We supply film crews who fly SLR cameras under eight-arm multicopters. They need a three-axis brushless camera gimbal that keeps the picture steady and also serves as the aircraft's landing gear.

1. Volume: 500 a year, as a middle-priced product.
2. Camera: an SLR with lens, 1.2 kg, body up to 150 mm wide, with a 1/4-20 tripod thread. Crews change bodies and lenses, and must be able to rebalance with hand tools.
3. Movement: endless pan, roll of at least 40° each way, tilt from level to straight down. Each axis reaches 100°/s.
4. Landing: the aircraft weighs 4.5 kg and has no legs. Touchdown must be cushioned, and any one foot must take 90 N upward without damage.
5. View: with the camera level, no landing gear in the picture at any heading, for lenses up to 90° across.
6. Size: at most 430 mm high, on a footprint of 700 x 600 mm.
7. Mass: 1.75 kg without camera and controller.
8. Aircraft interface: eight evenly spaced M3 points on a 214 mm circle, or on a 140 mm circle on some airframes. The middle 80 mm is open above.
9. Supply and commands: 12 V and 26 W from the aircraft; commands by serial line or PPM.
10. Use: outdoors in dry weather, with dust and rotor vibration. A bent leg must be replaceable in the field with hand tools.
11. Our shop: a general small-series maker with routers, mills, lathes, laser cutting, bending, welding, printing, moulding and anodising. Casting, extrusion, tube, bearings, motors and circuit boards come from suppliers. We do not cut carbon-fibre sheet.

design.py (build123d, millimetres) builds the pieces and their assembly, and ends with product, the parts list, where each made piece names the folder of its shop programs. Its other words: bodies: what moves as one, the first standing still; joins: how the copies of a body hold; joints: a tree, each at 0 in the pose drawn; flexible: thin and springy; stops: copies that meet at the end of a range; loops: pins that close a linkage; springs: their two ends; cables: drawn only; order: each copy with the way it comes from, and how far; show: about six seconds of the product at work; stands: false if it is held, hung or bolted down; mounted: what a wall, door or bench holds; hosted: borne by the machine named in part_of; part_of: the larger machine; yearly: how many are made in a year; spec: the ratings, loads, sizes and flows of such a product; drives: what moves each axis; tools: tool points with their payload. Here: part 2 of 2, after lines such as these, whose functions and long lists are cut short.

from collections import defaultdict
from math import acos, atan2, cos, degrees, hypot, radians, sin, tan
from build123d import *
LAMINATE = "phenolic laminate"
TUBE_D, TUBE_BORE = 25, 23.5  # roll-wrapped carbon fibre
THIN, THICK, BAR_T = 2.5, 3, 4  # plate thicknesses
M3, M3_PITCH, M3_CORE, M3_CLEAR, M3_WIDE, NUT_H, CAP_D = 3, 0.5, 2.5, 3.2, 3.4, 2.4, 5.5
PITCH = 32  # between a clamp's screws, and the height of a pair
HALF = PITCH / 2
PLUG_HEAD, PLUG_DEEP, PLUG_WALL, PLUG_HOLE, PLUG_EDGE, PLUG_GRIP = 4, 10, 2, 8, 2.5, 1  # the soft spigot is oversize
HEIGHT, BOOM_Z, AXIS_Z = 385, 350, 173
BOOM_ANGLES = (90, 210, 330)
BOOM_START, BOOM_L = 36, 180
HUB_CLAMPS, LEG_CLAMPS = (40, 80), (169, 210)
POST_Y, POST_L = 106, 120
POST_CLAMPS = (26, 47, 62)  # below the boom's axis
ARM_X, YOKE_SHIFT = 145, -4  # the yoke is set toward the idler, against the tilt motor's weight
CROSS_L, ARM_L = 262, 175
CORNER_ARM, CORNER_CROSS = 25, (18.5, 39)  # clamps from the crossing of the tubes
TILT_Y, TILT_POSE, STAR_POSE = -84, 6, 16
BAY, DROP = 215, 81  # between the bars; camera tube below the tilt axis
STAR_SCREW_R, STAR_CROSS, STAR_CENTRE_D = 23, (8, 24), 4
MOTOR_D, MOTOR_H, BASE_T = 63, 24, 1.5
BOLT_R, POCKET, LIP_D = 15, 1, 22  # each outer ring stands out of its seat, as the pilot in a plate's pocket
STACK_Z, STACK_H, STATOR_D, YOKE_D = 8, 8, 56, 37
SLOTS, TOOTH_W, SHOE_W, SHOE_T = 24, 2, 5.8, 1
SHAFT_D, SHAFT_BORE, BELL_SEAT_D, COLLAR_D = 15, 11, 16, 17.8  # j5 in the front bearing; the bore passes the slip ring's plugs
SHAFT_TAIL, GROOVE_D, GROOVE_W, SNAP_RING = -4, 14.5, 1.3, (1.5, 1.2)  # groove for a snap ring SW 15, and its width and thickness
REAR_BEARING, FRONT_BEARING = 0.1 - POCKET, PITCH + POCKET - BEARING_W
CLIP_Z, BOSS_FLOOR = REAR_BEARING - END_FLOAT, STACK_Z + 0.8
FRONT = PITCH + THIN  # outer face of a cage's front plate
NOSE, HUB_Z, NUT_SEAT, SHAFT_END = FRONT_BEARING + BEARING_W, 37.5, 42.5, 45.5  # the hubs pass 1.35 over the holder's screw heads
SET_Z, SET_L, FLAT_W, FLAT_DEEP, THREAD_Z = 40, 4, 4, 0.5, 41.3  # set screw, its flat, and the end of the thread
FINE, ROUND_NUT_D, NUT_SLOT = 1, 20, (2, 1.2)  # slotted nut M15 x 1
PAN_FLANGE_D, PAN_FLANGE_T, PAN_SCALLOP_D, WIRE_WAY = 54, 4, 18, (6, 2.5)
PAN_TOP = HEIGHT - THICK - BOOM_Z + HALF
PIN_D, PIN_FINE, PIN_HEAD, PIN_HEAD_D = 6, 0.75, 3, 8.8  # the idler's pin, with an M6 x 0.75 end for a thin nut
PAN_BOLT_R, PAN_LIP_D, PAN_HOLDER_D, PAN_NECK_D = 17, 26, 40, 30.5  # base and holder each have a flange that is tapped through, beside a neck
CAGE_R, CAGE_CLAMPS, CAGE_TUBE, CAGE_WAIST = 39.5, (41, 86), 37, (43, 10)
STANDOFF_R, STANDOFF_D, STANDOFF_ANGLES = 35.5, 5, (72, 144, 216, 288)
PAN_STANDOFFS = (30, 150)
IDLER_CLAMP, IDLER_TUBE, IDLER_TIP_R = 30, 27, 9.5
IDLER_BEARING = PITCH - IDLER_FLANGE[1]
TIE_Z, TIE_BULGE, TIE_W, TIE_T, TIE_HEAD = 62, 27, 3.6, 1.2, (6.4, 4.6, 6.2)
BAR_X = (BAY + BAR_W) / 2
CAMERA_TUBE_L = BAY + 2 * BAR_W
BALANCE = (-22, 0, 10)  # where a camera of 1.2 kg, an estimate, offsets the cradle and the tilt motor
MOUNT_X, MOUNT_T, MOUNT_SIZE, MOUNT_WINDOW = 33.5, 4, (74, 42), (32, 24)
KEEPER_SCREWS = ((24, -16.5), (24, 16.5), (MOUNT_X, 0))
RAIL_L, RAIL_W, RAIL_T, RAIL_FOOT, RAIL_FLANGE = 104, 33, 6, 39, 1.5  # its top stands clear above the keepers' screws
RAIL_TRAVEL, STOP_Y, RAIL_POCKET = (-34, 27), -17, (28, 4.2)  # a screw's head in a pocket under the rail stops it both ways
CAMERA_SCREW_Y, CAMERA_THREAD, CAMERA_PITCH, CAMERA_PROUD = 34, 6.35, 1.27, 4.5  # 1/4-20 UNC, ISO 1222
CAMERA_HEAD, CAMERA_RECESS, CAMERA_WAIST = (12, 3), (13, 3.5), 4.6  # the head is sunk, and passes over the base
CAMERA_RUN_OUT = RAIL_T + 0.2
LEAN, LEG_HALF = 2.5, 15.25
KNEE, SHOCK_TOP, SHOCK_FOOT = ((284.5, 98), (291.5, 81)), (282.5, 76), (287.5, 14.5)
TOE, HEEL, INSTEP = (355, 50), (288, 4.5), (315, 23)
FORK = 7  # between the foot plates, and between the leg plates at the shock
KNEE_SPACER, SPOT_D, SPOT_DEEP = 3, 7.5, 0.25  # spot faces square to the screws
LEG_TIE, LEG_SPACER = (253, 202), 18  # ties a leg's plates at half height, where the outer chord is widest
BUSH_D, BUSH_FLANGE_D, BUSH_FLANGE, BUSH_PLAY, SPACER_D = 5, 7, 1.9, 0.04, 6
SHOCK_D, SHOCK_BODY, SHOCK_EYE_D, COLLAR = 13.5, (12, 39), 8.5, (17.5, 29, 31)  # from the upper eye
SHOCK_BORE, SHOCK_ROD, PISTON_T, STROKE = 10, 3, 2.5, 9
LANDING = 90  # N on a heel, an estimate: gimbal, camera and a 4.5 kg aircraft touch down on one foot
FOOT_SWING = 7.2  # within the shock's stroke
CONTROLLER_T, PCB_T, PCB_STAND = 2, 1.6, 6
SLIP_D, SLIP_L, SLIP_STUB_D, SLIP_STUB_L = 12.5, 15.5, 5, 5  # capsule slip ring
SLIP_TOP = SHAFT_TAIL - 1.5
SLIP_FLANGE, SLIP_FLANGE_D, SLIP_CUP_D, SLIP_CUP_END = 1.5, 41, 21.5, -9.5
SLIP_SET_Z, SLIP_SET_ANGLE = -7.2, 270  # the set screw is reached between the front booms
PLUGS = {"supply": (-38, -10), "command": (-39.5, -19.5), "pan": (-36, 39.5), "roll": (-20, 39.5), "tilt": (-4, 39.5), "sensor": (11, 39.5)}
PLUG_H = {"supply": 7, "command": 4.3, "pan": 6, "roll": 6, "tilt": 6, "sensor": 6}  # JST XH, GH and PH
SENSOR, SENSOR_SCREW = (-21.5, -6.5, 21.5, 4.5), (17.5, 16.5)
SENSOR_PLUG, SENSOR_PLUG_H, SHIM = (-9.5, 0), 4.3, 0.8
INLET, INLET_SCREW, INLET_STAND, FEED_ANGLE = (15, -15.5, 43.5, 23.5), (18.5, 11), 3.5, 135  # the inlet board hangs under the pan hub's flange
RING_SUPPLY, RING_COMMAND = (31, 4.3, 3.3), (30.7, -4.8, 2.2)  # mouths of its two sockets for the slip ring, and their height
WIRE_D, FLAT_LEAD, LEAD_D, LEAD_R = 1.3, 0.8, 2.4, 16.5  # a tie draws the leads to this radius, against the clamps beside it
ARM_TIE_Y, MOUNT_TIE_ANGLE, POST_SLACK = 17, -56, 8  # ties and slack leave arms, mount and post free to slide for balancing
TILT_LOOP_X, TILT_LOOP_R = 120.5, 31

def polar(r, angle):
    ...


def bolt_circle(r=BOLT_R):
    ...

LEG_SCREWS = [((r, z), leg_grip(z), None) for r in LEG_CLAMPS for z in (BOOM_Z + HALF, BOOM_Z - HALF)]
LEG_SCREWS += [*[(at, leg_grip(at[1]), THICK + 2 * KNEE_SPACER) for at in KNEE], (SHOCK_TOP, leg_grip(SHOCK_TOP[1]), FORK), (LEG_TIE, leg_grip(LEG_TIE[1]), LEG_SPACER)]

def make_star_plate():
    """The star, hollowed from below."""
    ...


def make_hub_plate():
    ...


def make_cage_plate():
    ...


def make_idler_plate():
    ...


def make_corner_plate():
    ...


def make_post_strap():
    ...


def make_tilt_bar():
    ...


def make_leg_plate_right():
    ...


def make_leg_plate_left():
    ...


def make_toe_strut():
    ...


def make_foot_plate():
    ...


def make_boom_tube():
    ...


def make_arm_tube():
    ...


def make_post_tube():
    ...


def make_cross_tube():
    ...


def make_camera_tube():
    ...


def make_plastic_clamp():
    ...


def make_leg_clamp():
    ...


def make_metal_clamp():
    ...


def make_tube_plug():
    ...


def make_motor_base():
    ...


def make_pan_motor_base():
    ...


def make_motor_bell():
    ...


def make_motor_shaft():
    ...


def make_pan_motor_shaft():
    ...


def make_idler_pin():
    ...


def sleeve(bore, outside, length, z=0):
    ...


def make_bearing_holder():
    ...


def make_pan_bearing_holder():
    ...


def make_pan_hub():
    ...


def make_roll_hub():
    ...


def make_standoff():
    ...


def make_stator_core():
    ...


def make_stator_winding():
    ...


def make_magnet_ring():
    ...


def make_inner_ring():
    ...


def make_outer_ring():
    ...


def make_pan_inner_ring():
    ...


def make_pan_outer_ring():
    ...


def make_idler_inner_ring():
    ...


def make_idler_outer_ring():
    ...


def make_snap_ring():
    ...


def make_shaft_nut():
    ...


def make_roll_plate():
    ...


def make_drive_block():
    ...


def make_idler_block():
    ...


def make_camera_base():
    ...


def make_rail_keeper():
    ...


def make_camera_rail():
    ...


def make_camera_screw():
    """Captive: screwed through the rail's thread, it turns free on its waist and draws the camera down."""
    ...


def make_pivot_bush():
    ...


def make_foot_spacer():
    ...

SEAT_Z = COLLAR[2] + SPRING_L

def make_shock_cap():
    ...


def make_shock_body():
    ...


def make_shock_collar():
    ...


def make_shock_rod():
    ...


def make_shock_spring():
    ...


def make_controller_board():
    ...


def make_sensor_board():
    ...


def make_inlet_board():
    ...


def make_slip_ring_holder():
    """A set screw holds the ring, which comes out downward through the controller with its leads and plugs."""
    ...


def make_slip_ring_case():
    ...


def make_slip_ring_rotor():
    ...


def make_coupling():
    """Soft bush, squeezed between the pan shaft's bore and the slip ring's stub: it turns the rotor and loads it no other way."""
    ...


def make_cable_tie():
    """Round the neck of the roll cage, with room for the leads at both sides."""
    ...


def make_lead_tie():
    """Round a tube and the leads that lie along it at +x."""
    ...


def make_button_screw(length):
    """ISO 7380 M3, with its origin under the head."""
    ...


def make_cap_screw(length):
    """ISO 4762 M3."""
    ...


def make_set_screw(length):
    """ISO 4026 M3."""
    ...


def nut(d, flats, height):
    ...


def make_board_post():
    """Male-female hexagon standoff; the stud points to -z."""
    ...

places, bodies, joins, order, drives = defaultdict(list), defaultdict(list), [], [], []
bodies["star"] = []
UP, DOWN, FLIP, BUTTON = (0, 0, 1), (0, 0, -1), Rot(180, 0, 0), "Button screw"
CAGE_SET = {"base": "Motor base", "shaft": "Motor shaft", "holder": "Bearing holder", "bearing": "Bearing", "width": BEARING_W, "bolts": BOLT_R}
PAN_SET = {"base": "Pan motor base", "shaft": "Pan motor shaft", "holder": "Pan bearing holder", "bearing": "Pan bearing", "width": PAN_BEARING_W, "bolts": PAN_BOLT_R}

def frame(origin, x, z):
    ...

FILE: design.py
def point(place, *at):
    return [round(v, 3) for v in (place * Pos(*at)).position]


def way(place, *along):
    return [round(v, 5) for v in (place * Pos(*along)).position - place.position]


def copy(piece, place, body):
    places[piece].append(place)
    bodies[body].append(name := f"{piece}-{len(places[piece])}")
    return name


def put(steps, names, place=None, side=UP, travel=20):
    names = [names] if isinstance(names, str) else list(names)
    steps.append({"put": names, **({"from": way(place, *side), "travel": travel} if place else {})})
    return names[0] if len(names) == 1 else names


def group(name):
    order.append({"group": name, "steps": (steps := [])})
    return steps


def screws(steps, seats, length, body, kind="Screw"):
    return put(steps, [copy(f"{kind} M3x{length}", seat, body) for seat in seats], seats[0], UP, length + 1)


def bolts(steps, seats, grip, body, room=1, kind="Screw"):
    """Screws with their nuts; each seat is under a head."""
    length = min(n for n in (16, 25, 40, 45) if n >= grip + NUT_H)
    screws(steps, seats, length, body, kind)
    put(steps, [copy("Nut", seat * Pos(0, 0, -grip - NUT_H), body) for seat in seats], seats[0], DOWN, length - grip + room)


def seats(clamps, height):
    return [clamp * Pos(x, 0, height) for clamp in clamps for x in (-HALF, HALF)]


def halves(steps, kind, clamps, body, lower=False, side=None, travel=16):
    """One half of each clamp. A clamp's frame has y along its tube and z along its screws."""
    names = [copy(kind, clamp * FLIP if lower else clamp, body) for clamp in clamps]
    put(steps, names, clamps[0], side or (DOWN if lower else UP), travel)
    return names[0]


def plug(steps, mouth, body, pipe):
    joins.append([put(steps, copy("Tube plug", mouth, body), mouth, UP, PLUG_DEEP + 2), pipe, "press"])


def bearing(steps, kit, place, fixed, moving, seat, side):
    outer, inner = put(steps, [copy(kit["bearing"] + " outer ring", place, fixed), copy(kit["bearing"] + " inner ring", place, moving)], place, side, kit["width"] + 2)
    joins.append([outer, seat, "press"])
    return inner


def motor(name, kit, at, spun, fixed, moving):
    """Builds a motor aside, its base at the frame at and its rotor at spun; gives its shaft."""
    steps = group(f"{name} rotor")
    bell = put(steps, copy("Motor bell", spun, moving))
    ring = put(steps, copy("Magnet ring", spun, moving), at, DOWN, 5)
    shaft = put(steps, copy(kit["shaft"], spun, moving), at, UP, 33)
    steps = group(f"{name} motor")
    base = put(steps, copy(kit["base"], at, fixed))
    bearing(steps, kit, at * Pos(0, 0, REAR_BEARING), fixed, moving, base, DOWN)
    core, _ = put(steps, [copy("Stator core", at, fixed), copy("Stator winding", at, fixed)], at, UP, 14)
    put(steps, f"@{name} rotor", at, UP, 27)
    clip = put(steps, copy("Snap ring", at * Pos(0, 0, CLIP_Z - GROOVE_W), moving), at, DOWN, 5)
    joins.extend([[core, base, "glue"], [ring, bell, "glue"], [shaft, bell, "press"], [clip, shaft, "snap"]])
    drives.append({"joint": name, "by": [core, ring], "rated": 0.17, "peak": 0.35, "speed": 120, "brake": False})  # the peak is an estimate, at 0.9 A
    return shaft


def front_plate(name, kit, piece, at, fixed, moving, shaft, plate_at=None):
    """Builds a cage's front plate aside, with its bearing."""
    steps = group(f"{name} front")
    holder = put(steps, copy(kit["holder"], at, fixed))
    joins.append([bearing(steps, kit, at * Pos(0, 0, NOSE - kit["width"]), fixed, moving, holder, UP), shaft, "press"])
    put(steps, copy(piece, (plate_at or at * FLIP) * Pos(0, 0, -FRONT), fixed), at, UP, 5)
    screws(steps, [at * Pos(x, y, FRONT) for x, y in bolt_circle(kit["bolts"])], 8, fixed)
    return steps


def standoffs(steps, at, angles, body):
    """Screws a cage's standoffs to its back plate; gives the seats of their front screws."""
    posts = [at * Pos(*polar(STANDOFF_R, a)) for a in angles]
    put(steps, [copy("Standoff", post * Pos(0, 0, -POCKET), body) for post in posts], at, UP, 10)
    screws(steps, [post * Pos(0, 0, -THIN) * FLIP for post in posts], 6, body)
    return [post * Pos(0, 0, FRONT) for post in posts]


def set_screw(steps, at, radius, z, body):
    seat = at * Pos(radius + SET_L, 0, z) * Rot(0, 90, 0)
    put(steps, copy("Set screw", seat, body), seat, UP, 15)


def output(steps, hub, at, body, d=SHAFT_D, lock="Shaft nut"):
    """A hub on a shaft: clamped by the nut, and kept from turning by a set screw on the flat."""
    put(steps, hub, at, UP, 14)
    set_screw(steps, at, d / 2 - FLAT_DEEP, SET_Z, body)
    put(steps, copy(lock, at * Pos(0, 0, NUT_SEAT), body), at, UP, 13)


def cage(name, at, spun, fixed, moving, pipe):
    """A motor between two plates, clamped on the end of a tube."""
    shaft = motor(name, CAGE_SET, at, spun, fixed, moving)
    front_plate(name, CAGE_SET, "Cage plate", at, fixed, moving, shaft)
    clamps = [at * Pos(x, 0, HALF) * Rot(0, 0, 90) for x in CAGE_CLAMPS]
    steps = group(f"{name} back")
    put(steps, copy("Cage plate", at * Pos(0, 0, -THIN), fixed))
    put(steps, f"@{name} motor", at, UP, 8)
    screws(steps, [at * Pos(x, y, -THIN) * FLIP for x, y in bolt_circle()], 8, fixed)
    posts = standoffs(steps, at, STANDOFF_ANGLES, fixed)
    halves(main, "Metal clamp", clamps, fixed, lower=True)
    joins.append([halves(main, "Metal clamp", clamps, fixed), pipe, "clamp"])
    put(main, f"@{name} back", at, DOWN, 50)
    put(main, f"@{name} front", at, UP, 20)
    screws(main, posts, 6, fixed)
    bolts(main, seats(clamps, HALF + THIN), PITCH + 2 * THIN, fixed)


main = []
PAN = Pos(0, 0, BOOM_Z - HALF)
ROLL = frame((0, POST_Y + HALF, AXIS_Z), (0, 0, 1), (0, -1, 0))
TILT = frame((YOKE_SHIFT + ARM_X + HALF, TILT_Y, AXIS_Z), (0, 1, 0), (-1, 0, 0))
IDLER = frame((YOKE_SHIFT - ARM_X - HALF, TILT_Y, AXIS_Z), (0, 1, 0), (1, 0, 0))
STAR = PAN * Rot(0, 0, STAR_POSE - 90)
FEED = STAR * Rot(0, 0, FEED_ANGLE)
CROSS_Y = POST_Y - NUT_SEAT - THICK
YOKE = Pos(YOKE_SHIFT, CROSS_Y, AXIS_Z)
CRADLE = Pos(YOKE_SHIFT, TILT_Y, AXIS_Z) * Rot(TILT_POSE, 0, 0)
MOUNT = CRADLE * Pos(0, 0, -DROP)
ALONG_X, ALONG_Y = Rot(0, 90, 0), Rot(-90, 0, 0)

# Hub: the pan motor between two plates, inside the three booms
pan_shaft = motor("pan", PAN_SET, PAN, STAR, "pan", "star")
front_plate("pan", PAN_SET, "Hub plate", PAN, "pan", "star", pan_shaft, PAN * Rot(0, 180, 0))
put(main, copy("Hub plate", PAN * Pos(0, 0, -THIN), "pan"))
put(main, "@pan motor", PAN, UP, 8)
pan_posts, hub_clamps = standoffs(main, PAN, PAN_STANDOFFS, "pan"), []
for angle in BOOM_ANGLES:
    boom = Rot(0, 0, angle) * Pos(0, 0, BOOM_Z)
    boom_tube = copy("Boom tube", boom * Pos(BOOM_START, 0, 0) * ALONG_X, "pan")
    hub_clamps += (clamps := [boom * Pos(r, 0, 0) * Rot(0, 0, 90) for r in HUB_CLAMPS])
    halves(main, "Plastic clamp", clamps, "pan", lower=True, side=UP)
    put(main, boom_tube, PAN, UP, 20)
    joins.append([halves(main, "Plastic clamp", clamps, "pan"), boom_tube, "clamp"])
    plug(main, boom * Pos(BOOM_START + BOOM_L, 0, 0) * ALONG_X, "pan", boom_tube)
put(main, "@pan front", PAN, UP, 20)  # the bearing is pressed on with the shaft's tail on an anvil, before the slip ring's holder covers it
screws(main, pan_posts, 6, "pan")
bolts(main, seats(hub_clamps[::2], HALF + THIN), PITCH + 2 * THIN, "pan", kind=BUTTON)  # low heads, for the inlet board passes over them
bolts(main, seats(hub_clamps[1::2], HALF + THIN), PITCH + 2 * THIN, "pan")
put(main, copy("Slip ring holder", PAN, "pan"), PAN, DOWN, 10)
board_posts = [PAN * Pos(x, y, -THIN - SLIP_FLANGE) * FLIP for x, y in bolt_circle(PAN_BOLT_R)]
put(main, [copy("Board post", post, "pan") for post in board_posts], PAN, DOWN, 10)
BOARD = PAN * Pos(0, 0, -THIN - SLIP_FLANGE - PCB_STAND) * Rot(0, 180, 0)
put(main, copy("Controller board", BOARD, "pan"), PAN, DOWN, 12)
screws(main, [post * Pos(0, 0, PCB_STAND + CONTROLLER_T) for post in board_posts], 6, "pan")
steps = group("slip ring")
_, stub = put(steps, [copy("Slip ring case", PAN, "pan"), copy("Slip ring rotor", PAN, "star")])
coupling = put(steps, copy("Coupling", PAN, "star"), PAN, UP, 6)
put(main, "@slip ring", PAN, DOWN, 20)
set_screw(main, PAN * Rot(0, 0, SLIP_SET_ANGLE), SLIP_D / 2, SLIP_SET_Z, "pan")
joins += [[coupling, pan_shaft, "press"], [stub, coupling, "press"]]

# Down post, hung from the rear boom by four straps
post_tube = copy("Post tube", Pos(0, POST_Y, AXIS_Z + CAGE_TUBE), "pan")
on_boom = [frame((0, POST_Y + y, BOOM_Z), UP, (-1, 0, 0)) for y in (-HALF, HALF)]
on_post = [frame((0, POST_Y, BOOM_Z - drop), (0, 1, 0), (-1, 0, 0)) for drop in POST_CLAMPS]
for lower, x in ((True, HALF), (False, -HALF - THIN)):
    side = (1, 0, 0) if lower else (-1, 0, 0)
    halves(main, "Plastic clamp", on_boom, "pan", lower)
    if lower:
        put(main, [copy("Post strap", frame((x, POST_Y + y, BOOM_Z), DOWN, (1, 0, 0)), "pan") for y in (-HALF, HALF)], PAN, side, 10)
    halves(main, "Plastic clamp", on_post[:1], "pan", lower, UP)
    halves(main, "Metal clamp", on_post[1:], "pan", lower, UP)
    if lower:
        put(main, post_tube, PAN, (-1, 0, 0), 20)
    else:
        put(main, [copy("Post strap", frame((x, POST_Y + y, BOOM_Z), DOWN, (1, 0, 0)), "pan") for y in (-HALF, HALF)], PAN, side, 10)
bolts(main, seats(on_boom + on_post, HALF + THIN), PITCH + 2 * THIN, "pan")

# Roll joint
cage("roll", ROLL, ROLL, "pan", "yoke", post_tube)
output(main, copy("Roll hub", ROLL, "yoke"), ROLL, "yoke")
put(main, copy("Roll plate", ROLL * Pos(0, 0, NUT_SEAT), "yoke"), ROLL, UP, 6)
screws(main, [ROLL * Pos(x, y, NUT_SEAT + THICK) for x, y in bolt_circle()], 8, "yoke")
cross_tube = copy("Cross tube", YOKE * Pos(-CROSS_L / 2, 0, 0) * ALONG_X, "yoke")
clamps = [ROLL * Pos(0, y, NUT_SEAT + THICK + HALF) for y in (-HALF, HALF)]
halves(main, "Metal clamp", clamps, "yoke", lower=True, side=UP)
put(main, cross_tube, ROLL, UP, 20)
joins.append([halves(main, "Metal clamp", clamps, "yoke"), cross_tube, "clamp"])
screws(main, seats(clamps, HALF), 35, "yoke")

# Corners and side arms
arms = {}
for hand, start in ((1, CAGE_TUBE), (-1, IDLER_TUBE)):
    corner = YOKE * Pos(hand * ARM_X, 0, 0)
    arms[hand] = arm = copy("Arm tube", Pos(YOKE_SHIFT + hand * ARM_X, TILT_Y + start, AXIS_Z) * ALONG_Y, "yoke")
    on_cross = [corner * Pos(-hand * u, 0, 0) * Rot(0, 0, 90) for u in CORNER_CROSS]
    on_arm = [corner * Pos(0, v, 0) for v in (-CORNER_ARM, CORNER_ARM)]

    def corner_plates(z):
        return [copy("Corner plate", corner * frame((0, 0, z - face * THIN / 2), (-hand, 0, 0), (0, 0, face)), "yoke") for face in (-1, 1)]

    halves(main, "Plastic clamp", on_cross, "yoke", lower=True)
    halves(main, "Plastic clamp", on_cross, "yoke")
    put(main, corner_plates(-HALF - THIN / 2), PAN, DOWN, 10)
    halves(main, "Plastic clamp", on_arm, "yoke", lower=True, side=UP, travel=36)
    put(main, arm, PAN, UP, 30)
    halves(main, "Plastic clamp", on_arm, "yoke")
    put(main, corner_plates(HALF + THIN / 2), PAN, UP, 10)
    bolts(main, seats(on_cross + on_arm, HALF + THIN), PITCH + 2 * THIN, "yoke", kind=BUTTON)
    plug(main, Pos(YOKE_SHIFT + hand * ARM_X, TILT_Y + start + ARM_L, AXIS_Z) * ALONG_Y, "yoke", arm)
plug(main, Pos(YOKE_SHIFT - ARM_X, TILT_Y + IDLER_TUBE, AXIS_Z) * Rot(90, 0, 0), "yoke", arms[-1])

# Tilt joint: motor on the right, idler on the left
DRIVEN, IDLING = TILT * Rot(0, 0, 180 - TILT_POSE), IDLER * Rot(0, 0, 180 + TILT_POSE)
cage("tilt", TILT, DRIVEN, "yoke", "cradle", arms[1])
steps, seat = group("idler"), IDLER * Pos(0, 0, IDLER_BEARING)
cheek = put(steps, copy("Idler plate", IDLER * Pos(0, 0, PITCH), "yoke"))
outer, inner = put(steps, [copy("Idler bearing outer ring", seat, "yoke"), copy("Idler bearing inner ring", seat, "cradle")], IDLER, DOWN, 7)
joins += [[outer, cheek, "press"], [put(steps, copy("Idler pin", IDLING, "cradle"), IDLER, DOWN, 20), inner, "press"]]
clamps = [IDLER * Pos(IDLER_CLAMP, 0, HALF) * Rot(0, 0, 90)]
halves(main, "Metal clamp", clamps, "yoke", lower=True)
joins.append([halves(main, "Metal clamp", clamps, "yoke"), arms[-1], "clamp"])
put(main, "@idler", IDLER, UP, 20)
put(main, copy("Idler plate", IDLER * Pos(0, 0, -THIN), "yoke"), IDLER, DOWN, 10)
bolts(main, [seat * Pos(0, 0, -PITCH - 2 * THIN) * FLIP for seat in seats(clamps, HALF + THIN)], PITCH + 2 * THIN, "yoke")
output(main, copy("Drive block", DRIVEN, "cradle"), DRIVEN, "cradle")
output(main, copy("Idler block", IDLING, "cradle"), IDLING, "cradle", PIN_D, "Pin nut")

# Cradle: slotted bars, camera tube, base and rail
camera_tube = copy("Camera tube", MOUNT * Pos(-CAMERA_TUBE_L / 2, 0, 0) * ALONG_X, "cradle")
sides = [CRADLE * frame((x, 0, 0), UP, (0, -1, 0)) for x in (-BAR_X, BAR_X)]
clamps = [side * Pos(-DROP, 0, 0) for side in sides]
put(main, [copy("Tilt bar", side * Pos(0, 0, -HALF - BAR_T), "cradle") for side in sides], sides[0], DOWN, 10)
halves(main, "Metal clamp", clamps, "cradle", lower=True, side=UP)
put(main, camera_tube, sides[0], UP, 20)
joins.append([halves(main, "Metal clamp", clamps, "cradle"), camera_tube, "clamp"])
put(main, [copy("Tilt bar", side * Pos(0, 0, HALF), "cradle") for side in sides], sides[0], UP, 10)
bolts(main, seats(sides + clamps, HALF + BAR_T), PITCH + 2 * BAR_T, "cradle", 40)
for hand in (-1, 1):
    plug(main, MOUNT * Rot(0, hand * 90, 0) * Pos(0, 0, CAMERA_TUBE_L / 2), "cradle", camera_tube)
steps, deck = group("camera mount"), MOUNT * Pos(0, 0, HALF + MOUNT_T)
put(steps, copy("Camera base", MOUNT * Pos(0, 0, HALF), "cradle"))
rail_stop = put(steps, copy("Stop screw", deck * Pos(0, STOP_Y, 0), "cradle"), deck, UP, 6)
rail = put(steps, copy("Camera rail", deck, "rail"), deck, UP, 10)
put(steps, copy("Camera screw", deck * Pos(0, CAMERA_SCREW_Y, 0), "rail"), deck, DOWN, 12)
keeper, _ = put(steps, [copy("Rail keeper", deck * Rot(0, 0, a), "cradle") for a in (0, 180)], deck, UP, 10)
screws(steps, [deck * Pos(hand * x, y, THICK) for x, y in KEEPER_SCREWS for hand in (-1, 1)], 6, "cradle")
IMU = MOUNT * Pos(0, SENSOR_SCREW[1], HALF - SHIM) * Rot(0, 180, 0)
spots = [IMU * Pos(hand * SENSOR_SCREW[0], 0, 0) for hand in (-1, 1)]
put(steps, [copy("Nylon washer", spot * Pos(0, 0, -SHIM), "cradle") for spot in spots], IMU, UP, 8)
put(steps, copy("Sensor board", IMU, "cradle"), IMU, UP, 8)
screws(steps, [spot * Pos(0, 0, PCB_T) for spot in spots], 6, "cradle")
clamps = [MOUNT * Pos(x, 0, 0) * Rot(0, 0, 90) for x in (-MOUNT_X, MOUNT_X)]
halves(main, "Metal clamp", clamps, "cradle", lower=True)
halves(main, "Metal clamp", clamps, "cradle")
put(main, "@camera mount", MOUNT, UP, 20)
bolts(main, seats(clamps, HALF + MOUNT_T), PITCH + MOUNT_T, "cradle", kind=BUTTON)

# Legs, each with a hinged foot and a shock
joints = [{"name": "pan", "type": "hinge", "on": "star", "moves": "pan", "at": point(PAN, 0, 0, HALF), "axis": [0, 0, 1]},
          {"name": "roll", "type": "hinge", "on": "pan", "moves": "yoke", "at": point(ROLL, 0, 0, HALF), "axis": [0, 1, 0], "range": [-45, 45]},
          {"name": "tilt", "type": "hinge", "on": "yoke", "moves": "cradle", "at": point(TILT, 0, 0, HALF), "axis": [1, 0, 0], "range": [-90 - TILT_POSE, 90 - TILT_POSE]},
          {"name": "rail", "type": "slide", "on": "cradle", "moves": "rail", "at": point(deck, 0, 0, 0), "axis": way(deck, 0, 1, 0), "range": list(RAIL_TRAVEL), "holds_by": [keeper, rail]}]
stops = [{"joint": "rail", "at": end, "between": [rail, rail_stop]} for end in RAIL_TRAVEL]
loops, springs, landing = [], [], []
for k, angle in enumerate(BOOM_ANGLES, 1):
    radial = Rot(0, 0, angle)
    leg = radial * Rot(90, 0, 0)  # x outward, y up, z along the screws
    foot, case, rod = f"foot {k}", f"shock {k}", f"shock rod {k}"
    shock = leg * frame((*SHOCK_TOP, 0), Vector(SHOCK_TOP[1] - SHOCK_FOOT[1], SHOCK_FOOT[0] - SHOCK_TOP[0]), Vector(SHOCK_FOOT) - Vector(SHOCK_TOP))
    clamps = [leg * Pos(r, BOOM_Z, 0) * Rot(0, 0, 90) for r in LEG_CLAMPS]

    def knee_spacers(z):
        put(main, [copy("Knee spacer", leg * Pos(*at, z), "pan") for at in KNEE], leg, UP, 6)

    halves(main, "Leg clamp", clamps, "pan", lower=True)
    halves(main, "Leg clamp", clamps, "pan")
    put(main, copy("Leg plate left", radial * Pos(0, LEG_HALF, BOOM_Z) * Rot(90 - LEAN, 0, 0), "pan"), leg, DOWN, 15)
    knee_spacers(-THICK / 2 - KNEE_SPACER)
    put(main, copy("Toe strut", leg * Pos(0, 0, -THICK / 2), "pan"), leg, UP, 10)
    knee_spacers(THICK / 2)
    put(main, copy("Leg spacer", leg * Pos(*LEG_TIE, -LEG_SPACER / 2), "pan"), leg, UP, 6)
    steps = group(f"shock {k}")
    parts = put(steps, [copy("Shock body", shock, case), copy("Shock cap", shock, case), copy("Shock collar", shock, case), copy("Shock rod", shock, rod), copy("Shock spring", shock * Pos(0, 0, COLLAR[2]), case)])
    for at, body in ((SHOCK_TOP, "pan"), (SHOCK_FOOT, foot)):
        put(steps, copy("Pivot bush", leg * Pos(*at), body), leg, UP, 6)
        put(steps, copy("Pivot bush", leg * Pos(*at) * FLIP, body), leg, DOWN, 6)
    put(main, f"@shock {k}", leg, UP, 25)
    put(main, copy("Leg plate right", radial * Pos(0, -LEG_HALF, BOOM_Z) * Rot(90 + LEAN, 0, 0), "pan"), leg, UP, 15)
    for at, grip, _ in LEG_SCREWS:
        bolts(main, [leg * Pos(*at, grip / 2)], grip, "pan")
    put(main, copy("Pivot bush", leg * Pos(*TOE), foot), leg, UP, 6)
    put(main, copy("Pivot bush", leg * Pos(*TOE) * FLIP, foot), leg, DOWN, 6)
    sole = put(main, copy("Foot plate", leg * Pos(0, 0, -FORK / 2 - THICK), foot), leg, DOWN, 10)
    put(main, [copy("Foot spacer", leg * Pos(*at, -FORK / 2), foot) for at in (HEEL, INSTEP)], leg, UP, 10)
    put(main, copy("Foot plate", leg * Pos(0, 0, FORK / 2), foot), leg, UP, 10)
    bolts(main, [leg * Pos(*at, FORK / 2 + THICK) for at in (HEEL, INSTEP, TOE, SHOCK_FOOT)], FORK + 2 * THICK, foot)
    across = way(leg, *DOWN)
    joints += [{"name": foot, "type": "hinge", "on": "pan", "moves": foot, "at": point(leg, *TOE), "axis": across, "range": [0, FOOT_SWING], "holds_by": "load"},  # landing swings it, and the shock returns it
               {"name": case, "type": "hinge", "on": "pan", "moves": case, "at": point(leg, *SHOCK_TOP), "axis": across},
               {"name": rod, "type": "slide", "on": case, "moves": rod, "at": point(shock, 0, 0, SHOCK_BODY[1]), "axis": way(shock, *DOWN), "range": [0, STROKE]}]
    loops.append({"between": [rod, foot], "at": point(leg, *SHOCK_FOOT), "axis": across})
    springs.append({"copy": parts[4], "from": [case, point(shock, 0, 0, COLLAR[2])], "to": [rod, point(shock, 0, 0, SEAT_Z)]})
    stops += [{"joint": rod, "at": end, "between": [parts[3], parts[0]]} for end in (0, STROKE)]
    landing.append({"on": sole, "newtons": LANDING, "way": [0, 0, 1], "at": point(leg, HEEL[0], 0, -FORK / 2 - THICK / 2)})

# Pan hub, with the inlet board under its flange, and star plate
steps, INLET_AT = group("pan hub"), FEED * Pos(0, 0, PAN_TOP - PAN_FLANGE_T - INLET_STAND - PCB_T)
spots = [INLET_AT * Pos(INLET_SCREW[0], side * INLET_SCREW[1]) for side in (-1, 1)]
put(steps, copy("Pan hub", STAR, "star"))
put(steps, [copy("Board spacer", spot * Pos(0, 0, PCB_T), "star") for spot in spots], PAN, DOWN, 8)
put(steps, copy("Inlet board", INLET_AT, "star"), PAN, DOWN, 12)
screws(steps, [spot * FLIP for spot in spots], 8, "star")
output(main, "@pan hub", STAR, "star")
star = put(main, copy("Star plate", STAR * Pos(0, 0, PAN_TOP), "star"), PAN, UP, 10)
washers = [STAR * Pos(*polar(STAR_SCREW_R, 90 * k), PAN_TOP + THICK) for k in range(4)]
put(main, [copy("Star washer", seat, "star") for seat in washers], PAN, UP, 5)
put(main, [copy("Star screw", seat * Pos(0, 0, 0.8), "star") for seat in washers], PAN, UP, 10)
tie = copy("Cable tie", Pos(0, POST_Y, AXIS_Z + TIE_Z), "pan")
main.append({"put": [tie], "in_place": "tied"})
joins += [[tie, f"Cage plate-{n}", "tie"] for n in (1, 2)]
CROSS_TIE = YOKE * frame((ARM_X - sum(CORNER_CROSS) / 2, 0, 0), DOWN, (1, 0, 0))
ARM_TIE = frame((YOKE_SHIFT + ARM_X, ARM_TIE_Y, AXIS_Z), DOWN, (0, -1, 0))
MOUNT_TIE = MOUNT * frame((0, 0, 0), (0, *polar(1, MOUNT_TIE_ANGLE)), (-1, 0, 0))
for place, body, pipe in ((CROSS_TIE, "yoke", cross_tube), (ARM_TIE, "yoke", arms[1]), (MOUNT_TIE, "cradle", camera_tube)):
    main.append({"put": [tie := copy("Lead tie", place, body)], "in_place": "tied"})
    joins.append([tie, pipe, "tie"])

# Rail 12 V, 2.2 A at most, for the controller's program caps the whole draw at 26 W: from the aircraft's 3-cell battery to the inlet board's XT30 and its 4 A fuse, then by a plug and two wires of 22 AWG through
#   the pan shaft and the slip ring to plug J1 of the controller, and fuse F1; switch SW1 cuts the three bridges.
# Rail 3.3 V, 0.1 A: from regulator U2, for the processor U1 and the sensor. Rail 5 V, 0.1 A: from regulator U6, for a receiver on header J6.
# Commands from the aircraft (angles, its heading, motors off): ground, serial both ways and PPM, from the inlet board's GH socket by a flat four-core lead
#   through the slip ring to plug J8. A receiver on the gimbal gives pan and tilt at J6. USB socket J9, with TVS array U7 on its data lines, is for tuning.
# Pan, roll and tilt motors, 13 ohms and 0.9 A at most: bridges U3, U4, U5 (2.5 A each), plugs J2, J3, J4, a three-core lead of 26 AWG each.
# Gyro and accelerometer on the cradle: I2C from plug J5, by a four-core lead. There are no brakes, encoders or fans.
# Each lead ends in a keyed JST plug, of which only the socket on the board is drawn
COIL_R, COIL_Z = STATOR_D / 2 - SHOE_T, STACK_Z - 2.5


def via(body, place, at, along=None):
    return [body, point(place, *at), *([way(place, *Vector(along).normalized())] if along else [])]


def run(body, *points):
    return [via(body, Pos(), p[:3], p[3:]) for p in points]


def socket(name, out=1, shift=0):
    return via("pan", BOARD, (PLUGS[name][0] + shift, PLUGS[name][1], CONTROLLER_T + PLUG_H[name]), (0, 0, out))


def coil_end(body, motor_at, angle):
    spoke = motor_at * Rot(0, 0, angle)
    return [via(body, spoke, (r, 0, COIL_Z), (-1, 0, 0)) for r in (MOTOR_D / 2 + 4, COIL_R)]

def down_the_post(name, y):
    """From a plug in a slack loop under the rear boom, and down the post's right side, through the tie."""
    _, (x, plug_y, plug_z), _ = socket(name)
    bend = 12 + POST_Y - y
    low = plug_z - bend
    return [socket(name), *run("pan", (x, plug_y + 14, low - bend - POST_SLACK, 0, 1, 0), (24, POST_Y - 18, low - 2, 0.1, 1, 0), (24, y, low - 20, *DOWN), (24, y, AXIS_Z + TIE_Z, *DOWN))]


def under_the_yoke(side):
    """Through the ties on the cross tube and the right arm, and under the corner between them."""
    y, sag = side * (LEAD_D / 2 + 0.03), HALF + THIN + LEAD_D - LEAD_R
    return [*[via("yoke", CROSS_TIE, (LEAD_R, y, along), UP) for along in (-14, 0, 11)],
            *[via("yoke", ARM_TIE, (LEAD_R + sag * bool(along), y, along), UP) for along in (-22, -15, 0, 15)]]


def to_the_ring(mouth, y):
    """From a socket of the inlet board, along the pan hub's wire way and down the shaft."""
    top, bend = PAN_TOP - WIRE_WAY[1] / 2, 3.2 * WIRE_D
    return [via("star", INLET_AT, (*mouth[:2], PCB_T + mouth[2]), (-1, 0, 0)), *[via("star", FEED, (x, y, top), (-1, 0, 0)) for x in (16, bend)],
            *[via("star", FEED, (0, y, z), DOWN) for z in (top - bend, SLIP_TOP + SLIP_STUB_L)]]


def from_the_ring(name, y, shift=0):
    """From under the slip ring, in a bow under the controller to a plug."""
    plug_x, plug_y, low = -PLUGS[name][0], PLUGS[name][1], SLIP_TOP - SLIP_L
    return [via("pan", PAN, (0, y, low), DOWN), *[via("pan", PAN, (share * plug_x, share * plug_y + y, low - 9.5), (plug_x, plug_y, 0)) for share in (0.22, 0.7)], socket(name, -1, shift)]


cables = []
for side, colour in ((1, "red"), (-1, "black")):
    y = (1 + side) * 0.55 * WIRE_D
    cables += [{"d": WIRE_D, "finish": f"{colour} plastic", "through": through}
               for through in (to_the_ring((RING_SUPPLY[0], RING_SUPPLY[1] + side * 1.25, RING_SUPPLY[2]), y), from_the_ring("supply", y, -side))]
cables += [{"d": FLAT_LEAD, "finish": "grey plastic", "through": through} for through in (to_the_ring(RING_COMMAND, -WIRE_D), from_the_ring("command", -WIRE_D))]
cables += [
    {"d": LEAD_D, "finish": "black rubber", "through": [socket("pan"), *run("pan", (42, 32, 307.5, 0.7, -1, 0), (48, 20, 317, 0, -0.4, 1), (47.5, 14, 330, -0.1, -0.3, 1)), *coil_end("pan", PAN, 15)]},
    {"d": LEAD_D, "finish": "black rubber", "through": [*down_the_post("roll", 110), *run("pan", (30, 115.5, 212, 0.1, 0.1, -1)), *coil_end("pan", ROLL, -45)]},
    {"d": LEAD_D, "finish": "black rubber", "through": [*down_the_post("tilt", 106), *run("pan", (44, 98, 205, 0.5, -0.3, -1), (50, 84, 150, 0, -0.1, -1)),
                                                        *run("yoke", (46, 80, 104, -0.3, 0, -1), (40, 79, 82, *DOWN), (53, 78, 68, 1, 0, 0), (64, 78, 93, *UP), (66, 74, 134, 0.3, -0.2, 1)),
                                                        *under_the_yoke(1), *run("yoke", (150, -30, 147, 0.1, -1, 0)), *coil_end("yoke", TILT, 45)]},
    {"d": LEAD_D, "finish": "black rubber", "through": [*down_the_post("sensor", 102), *run("pan", (43, 94, 208, 0.5, -0.3, -1), (47, 84, 150, 0, -0.1, -1)),
                                                        *run("yoke", (43, 83, 104, -0.3, 0, -1), (38, 82, 78, *DOWN), (56, 81, 54, 1, 0, 0), (68, 81, 93, *UP), (70, 71, 131, 0.3, -0.3, 1)),
                                                        *under_the_yoke(-1), *run("yoke", (124, -22, 148, -0.7, -1, 0), (YOKE_SHIFT + TILT_LOOP_X, -47, 166, 0, -0.6, 1)),
                                                        # once over the drive block's boss, with slack for the whole tilt, then through its front recess
                                                        via("cradle", CRADLE, (TILT_LOOP_X, 0, TILT_LOOP_R), (0, -1, 0)), via("cradle", CRADLE, (TILT_LOOP_X - 0.5, -14, 13), (-0.3, -0.1, -1)),
                                                        via("cradle", CRADLE, (BAR_X, -14, 0), (-1, 0, -1)), via("cradle", CRADLE, (BAY / 2 - 3, -13, -15), (0, 0.2, -1)),
                                                        via("cradle", MOUNT, (BAY / 2 - 5, 12, 16), (-0.2, 0.4, -1)), via("cradle", MOUNT, (80, 11, -10), (-1, -0.1, -0.1)),
                                                        # through a scallop of the mount's clamp, and from the tie in a slack loop to the sensor
                                                        via("cradle", MOUNT_TIE, (LEAD_R + 0.5, 0, -MOUNT_X - 4), UP), via("cradle", MOUNT_TIE, (LEAD_R, 0, 0), UP),
                                                        via("cradle", MOUNT, (-12, 20, -12), (0, 1, 0.2)), via("cradle", MOUNT, (-1, 29, -10), (1, 0, 0.05)),
                                                        via("cradle", MOUNT, (-SENSOR_PLUG[0], SENSOR_SCREW[1] + 1, 4), (0, -0.2, 1)), via("cradle", IMU, (*SENSOR_PLUG, PCB_T + SENSOR_PLUG_H), DOWN)]},
]

if __name__ == "__main__":
    def copies(name, piece):
        return [place * piece for place in places[name]]

    assembly = Compound(children=[
        *copies("Star plate", make_star_plate()),  # Star plate
        *copies("Hub plate", make_hub_plate()),  # Hub plate
        *copies("Cage plate", make_cage_plate()),  # Cage plate
        *copies("Idler plate", make_idler_plate()),  # Idler plate
        *copies("Corner plate", make_corner_plate()),  # Corner plate
        *copies("Post strap", make_post_strap()),  # Post strap
        *copies("Tilt bar", make_tilt_bar()),  # Tilt bar
        *copies("Leg plate left", make_leg_plate_left()),  # Leg plate left
        *copies("Leg plate right", make_leg_plate_right()),  # Leg plate right
        *copies("Toe strut", make_toe_strut()),  # Toe strut
        *copies("Foot plate", make_foot_plate()),  # Foot plate
        *copies("Boom tube", make_boom_tube()),  # Boom tube
        *copies("Arm tube", make_arm_tube()),  # Arm tube
        *copies("Post tube", make_post_tube()),  # Post tube
        *copies("Cross tube", make_cross_tube()),  # Cross tube
        *copies("Camera tube", make_camera_tube()),  # Camera tube
        *copies("Plastic clamp", make_plastic_clamp()),  # Plastic clamp
        *copies("Leg clamp", make_leg_clamp()),  # Leg clamp
        *copies("Metal clamp", make_metal_clamp()),  # Metal clamp
        *copies("Tube plug", make_tube_plug()),  # Tube plug
        *copies("Motor base", make_motor_base()),  # Motor base
        *copies("Motor bell", make_motor_bell()),  # Motor bell
        *copies("Motor shaft", make_motor_shaft()),  # Motor shaft
        *copies("Bearing holder", make_bearing_holder()),  # Bearing holder
        *copies("Pan motor base", make_pan_motor_base()),  # Pan motor base
        *copies("Pan motor shaft", make_pan_motor_shaft()),  # Pan motor shaft
        *copies("Pan bearing holder", make_pan_bearing_holder()),  # Pan bearing holder
        *copies("Slip ring holder", make_slip_ring_holder()),  # Slip ring holder
        *copies("Idler pin", make_idler_pin()),  # Idler pin
        *copies("Pan hub", make_pan_hub()),  # Pan hub
        *copies("Roll hub", make_roll_hub()),  # Roll hub
        *copies("Standoff", make_standoff()),  # Standoff
        *copies("Roll plate", make_roll_plate()),  # Roll plate
        *copies("Drive block", make_drive_block()),  # Drive block
        *copies("Idler block", make_idler_block()),  # Idler block
        *copies("Camera base", make_camera_base()),  # Camera base
        *copies("Rail keeper", make_rail_keeper()),  # Rail keeper
        *copies("Camera rail", make_camera_rail()),  # Camera rail
        *copies("Pivot bush", make_pivot_bush()),  # Pivot bush
        *copies("Foot spacer", make_foot_spacer()),  # Foot spacer
        *copies("Controller board", make_controller_board()),  # Controller board
        *copies("Sensor board", make_sensor_board()),  # Sensor board
        *copies("Inlet board", make_inlet_board()),  # Inlet board
        *copies("Stator core", make_stator_core()),  # Stator core
        *copies("Stator winding", make_stator_winding()),  # Stator winding
        *copies("Magnet ring", make_magnet_ring()),  # Magnet ring
        *copies("Snap ring", make_snap_ring()),  # Snap ring
        *copies("Camera screw", make_camera_screw()),  # Camera screw
        *copies("Shock body", make_shock_body()),  # Shock body
        *copies("Shock cap", make_shock_cap()),  # Shock cap
        *copies("Shock collar", make_shock_collar()),  # Shock collar
        *copies("Shock rod", make_shock_rod()),  # Shock rod
        *copies("Shock spring", make_shock_spring()),  # Shock spring
        *copies("Slip ring case", make_slip_ring_case()),  # Slip ring case
        *copies("Slip ring rotor", make_slip_ring_rotor()),  # Slip ring rotor
        *copies("Coupling", make_coupling()),  # Coupling
        *copies("Cable tie", make_cable_tie()),  # Cable tie
        *copies("Lead tie", make_lead_tie()),  # Lead tie
        *copies("Set screw", make_set_screw(SET_L)),  # Set screw
        *copies("Board post", make_board_post()),  # Board post
        *copies("Bearing outer ring", make_outer_ring()),  # Bearing outer ring
        *copies("Bearing inner ring", make_inner_ring()),  # Bearing inner ring
        *copies("Pan bearing outer ring", make_pan_outer_ring()),  # Pan bearing outer ring
        *copies("Pan bearing inner ring", make_pan_inner_ring()),  # Pan bearing inner ring
        *copies("Idler bearing outer ring", make_idler_outer_ring()),  # Idler bearing outer ring
        *copies("Idler bearing inner ring", make_idler_inner_ring()),  # Idler bearing inner ring
        *copies("Board spacer", sleeve(M3_CLEAR, SPACER_D, INLET_STAND)),  # Board spacer
        *copies("Knee spacer", sleeve(M3_CLEAR, SPACER_D, KNEE_SPACER)),  # Knee spacer
        *copies("Leg spacer", sleeve(M3_CLEAR, SPACER_D, LEG_SPACER)),  # Leg spacer
        *copies("Nylon washer", sleeve(M3_CLEAR, 9, SHIM)),  # Nylon washer
        *copies("Star washer", sleeve(M3_CLEAR, 9, 0.8)),  # Star washer
        *copies("Star screw", make_cap_screw(8)),  # Star screw
        *copies("Nut", nut(M3, 5.5, NUT_H)),  # Nut
        *copies("Shaft nut", make_shaft_nut()),  # Shaft nut
        *copies("Pin nut", nut(PIN_D, 10, SHAFT_END - NUT_SEAT)),  # Pin nut
        *copies("Stop screw", make_cap_screw(4)),  # Stop screw
        *copies("Button screw M3x40", make_button_screw(40)),  # Button screw M3x40
        *copies("Screw M3x6", make_button_screw(6)),  # Screw M3x6
        *copies("Screw M3x8", make_button_screw(8)),  # Screw M3x8
        *copies("Screw M3x16", make_button_screw(16)),  # Screw M3x16
        *copies("Screw M3x25", make_cap_screw(25)),  # Screw M3x25
        *copies("Screw M3x35", make_cap_screw(35)),  # Screw M3x35
        *copies("Screw M3x40", make_cap_screw(40)),  # Screw M3x40
        *copies("Screw M3x45", make_cap_screw(45)),  # Screw M3x45
    ])


def made(material, finish, *names, **more):
    return {name: {"folder": name.lower().replace(" ", "_"), "material": material, "finish": finish, **more} for name in names}


def thread(male, d, pitch, start, end):
    return {"male": male, "d": d, "pitch": pitch, "from": list(start), "to": list(end)}


ALUMINIUM, STRONG_ALUMINIUM, BLACK = "aluminium 6061-T6", "aluminium 7075-T6", "black anodised"
MOTOR_KIT = "frameless gimbal motor, class 6208: 63 outside, stator 56 x 8, 24 slots, 22 poles, 180 turns, 12 V 0.9 A"
SHOCK = "model-car oil shock absorber 62 mm, stroke 9, with coil spring of 5.3 N/mm, preload 15 N"
SLIP_RING = "capsule slip ring 12.5 x 15.5, 6 ways: 2 of 5 A, 4 of 1 A"
IDLER_BALLS = "flanged ball bearing F686 ZZ, 6 x 13 x 5"
STAINLESS = {"finish": "stainless steel"}
TUBES = {"Boom tube": BOOM_L, "Arm tube": ARM_L, "Post tube": POST_L, "Cross tube": CROSS_L, "Camera tube": CAMERA_TUBE_L}
TUBE_GRAMS = 0.089  # a millimetre

product = {
    "name": "Three-axis brushless DSLR gimbal with tripod landing gear",
    "yearly": 500,
    "pieces": {
        **made(STRONG_ALUMINIUM, "#3a4150 anodised", "Star plate"),
        **made(LAMINATE, "#1d1e22 plastic", "Hub plate", "Cage plate", "Idler plate", "Corner plate", "Post strap", "Tilt bar", "Foot plate"),
        **made(ALUMINIUM, BLACK, "Leg plate left", "Leg plate right"),
        **made(STRONG_ALUMINIUM, BLACK, "Toe strut"),
        **made("PA6-GF30", "black plastic", "Plastic clamp", "Leg clamp"),
        **made("TPE", "black plastic", "Tube plug"),
        **made(ALUMINIUM, BLACK, "Metal clamp", "Bearing holder", "Pan bearing holder", "Standoff", "Roll plate", "Camera base", "Rail keeper", "Pan hub", "Roll hub", "Drive block", "Idler block", "Slip ring holder"),
        **made(ALUMINIUM, BLACK, "Camera rail", threads=[thread(False, CAMERA_THREAD, CAMERA_PITCH, (0, CAMERA_SCREW_Y, RAIL_T), (0, CAMERA_SCREW_Y, CAMERA_RECESS[1]))]),
        **made(ALUMINIUM, "aluminium", "Motor base", "Pan motor base", "Motor bell", "Foot spacer"),
        **made(STRONG_ALUMINIUM, "aluminium", "Motor shaft", "Pan motor shaft", threads=[thread(True, SHAFT_D, FINE, (0, 0, SHAFT_END), (0, 0, THREAD_Z))]),
        **made("stainless steel 303", "stainless steel", "Idler pin", threads=[thread(True, PIN_D, PIN_FINE, (0, 0, SHAFT_END), (0, 0, THREAD_Z))]),
        **made("brass C360", "brass", "Pivot bush"),
        **made("FR4", "black plastic", "Controller board", "Sensor board", "Inlet board"),
        **{name: {"bought": f"roll-wrapped carbon-fibre tube {TUBE_D} x {TUBE_BORE}, twill, cut {length} long", "material": "carbon fibre", "finish": "#2b2e35 plastic", "grams": round(TUBE_GRAMS * length, 1)}
           for name, length in TUBES.items()},
        "Stator core": {"bought": MOTOR_KIT, "material": "electrical steel", "finish": "dark grey paint", "grams": 50},
        "Stator winding": {"bought": MOTOR_KIT, "material": "copper", "finish": "copper", "grams": 22},
        "Magnet ring": {"bought": MOTOR_KIT, "material": "steel", "finish": "black paint", "inside": "nickel", "grams": 37},
        "Bearing outer ring": {"bought": "BEARING 6802", "grams": 5.3},  # the bearing weighs 7.4 g
        "Bearing inner ring": {"bought": "BEARING 6802", "grams": 2.1},
        "Pan bearing outer ring": {"bought": "BEARING 6902", "grams": 11.8},  # the bearing weighs 16 g
        "Pan bearing inner ring": {"bought": "BEARING 6902", "grams": 4.2},
        "Idler bearing outer ring": {"bought": IDLER_BALLS, "material": "steel", "finish": "steel", "grams": 2.2},
        "Idler bearing inner ring": {"bought": IDLER_BALLS, "material": "steel", "finish": "steel", "grams": 0.8},
        "Snap ring": {"bought": "snap ring SW 15 for a shaft, flat wire 1.5 x 1.2, groove 14.5 x 1.3", "material": "spring steel", "finish": "blackened steel", "grams": 0.66, "flexible": True},
        "Shaft nut": {"bought": "slotted round nut M15x1, 20 wide, 3 thick, brass", "material": "brass", "finish": "nickel", "grams": 3.3,
                      "threads": [thread(False, SHAFT_D, FINE, (0, 0, 0), (0, 0, SHAFT_END - NUT_SEAT))]},
        "Pin nut": {"bought": "ISO4035 M6x0.75", **STAINLESS},
        "Set screw": {"bought": f"ISO4026 M3x{SET_L}"},
        "Nut": {"bought": "ISO4032 M3", **STAINLESS},
        **{f"Screw M3x{n}": {"bought": f"ISO7380 M3x{n}", **STAINLESS} for n in (6, 8, 16)},
        **{f"Screw M3x{n}": {"bought": f"ISO4762 M3x{n}", **STAINLESS} for n in (25, 35, 40, 45)},
        "Button screw M3x40": {"bought": "long button-head socket screw M3 x 40, A2", "material": "stainless steel", "grams": 2.1, **STAINLESS,
                               "threads": [thread(True, M3, M3_PITCH, (0, 0, 0), (0, 0, -40))]},
        "Stop screw": {"bought": "ISO4762 M3x4", **STAINLESS},
        "Star screw": {"bought": "ISO4762 M3x8", **STAINLESS},
        "Star washer": {"bought": "large or penny washer ISO7093 M3, 9 x 0.8, zinc steel", "material": "steel", "finish": "zinc steel", "grams": 0.35},
        "Nylon washer": {"bought": "plastic washer M3, 3.2 x 9 x 0.8, wide, nylon", "material": "pa66", "finish": "natural white nylon", "grams": 0.05},
        "Knee spacer": {"bought": "aluminium round spacer M3 x 3, plain, outside 6", "material": "aluminium", "finish": "aluminium", "grams": 0.16},
        "Leg spacer": {"bought": "aluminium round spacer M3 x 18, plain, outside 6", "material": "aluminium", "finish": "aluminium", "grams": 0.98},
        "Board spacer": {"bought": "nylon round spacer M3 x 3.5, plain, outside 6", "material": "pa66", "finish": "black plastic", "grams": 0.08},
        "Board post": {"bought": "male-female hexagon standoff M3 x 6 + 8, 5.5 across flats, brass", "material": "brass", "finish": "brass", "grams": 1.4,
                       "threads": [thread(True, M3, M3_PITCH, (0, 0, 0), (0, 0, -8)), thread(False, M3, M3_PITCH, (0, 0, PCB_STAND), (0, 0, 1))]},
        "Camera screw": {"bought": "captive tripod screw 1/4-20 UNC x 7, slotted", "material": "stainless steel", "grams": 4, "hosted": True, **STAINLESS,
                         "threads": [thread(True, CAMERA_THREAD, CAMERA_PITCH, (0, 0, CAMERA_RUN_OUT), (0, 0, RAIL_T + CAMERA_PROUD))]},
        "Shock body": {"bought": SHOCK, "material": "aluminium", "finish": "aluminium", "grams": 7},
        "Shock cap": {"bought": SHOCK, "material": "PA6", "finish": "black plastic", "grams": 0.4},
        "Shock collar": {"bought": SHOCK, "material": "PA6", "finish": "black plastic", "grams": 0.3},
        "Shock rod": {"bought": SHOCK, "material": "steel", "finish": "blackened steel", "grams": 2.5},
        "Shock spring": {"bought": SHOCK, "material": "spring steel", "finish": "#f2cf12 paint", "grams": 4.3},
        "Slip ring case": {"bought": SLIP_RING, "material": "ABS", "finish": "black plastic", "grams": 3},
        "Slip ring rotor": {"bought": SLIP_RING, "material": "ABS", "finish": "black plastic", "grams": 1},
        "Coupling": {"bought": "silicone tube 4 x 12, cut 3.5 long", "material": "silicone", "finish": "black rubber", "grams": 0.4},
        "Cable tie": {"bought": "cable tie 3.6 x 200, nylon, 180 N", "material": "pa66", "finish": "natural white nylon", "grams": 0.96, "flexible": True},
        "Lead tie": {"bought": "cable tie 2.5 x 160, nylon, 80 N", "material": "pa66", "finish": "black plastic", "grams": 0.4, "flexible": True},
    },
    "bodies": dict(bodies),
    "joins": joins,  # every pair of clamp halves squeezes its tube, and every screw and nut has threadlocker; one pair a tube is listed
    "joints": joints,  # bars, mount, cross tube, arms and post also slide for balancing and are then clamped; they are listed as fixed
    "loops": loops,
    "springs": springs,
    "stops": stops,
    "drives": drives,
    "cables": cables,
    "tools": [{"on": rail, "at": point(CRADLE, *BALANCE), "payload_kg": 1.2}],
    "order": order + main,
    "stands": False,  # in flight it hangs from the star; on the ground it stands on its three heels
    "mounted": [star],
    "part_of": "multicopter with its camera",
    "show": [{"move": {"tilt": 50}, "seconds": 1}, {"move": {"pan": 70, "tilt": -45}, "seconds": 1.5}, {"move": {"roll": 30, "tilt": 0}, "seconds": 1},
             {"move": {"pan": -40, "roll": -30}, "seconds": 1.5}, {"move": {"pan": 0, "roll": 0}, "seconds": 1}],
    "spec": {"grams": 1750, "size": [635, 550, HEIGHT], "volts": 12, "watts": 26, "loads": landing, "mates": [["Camera screw-1", "1/4-20"]]},
}
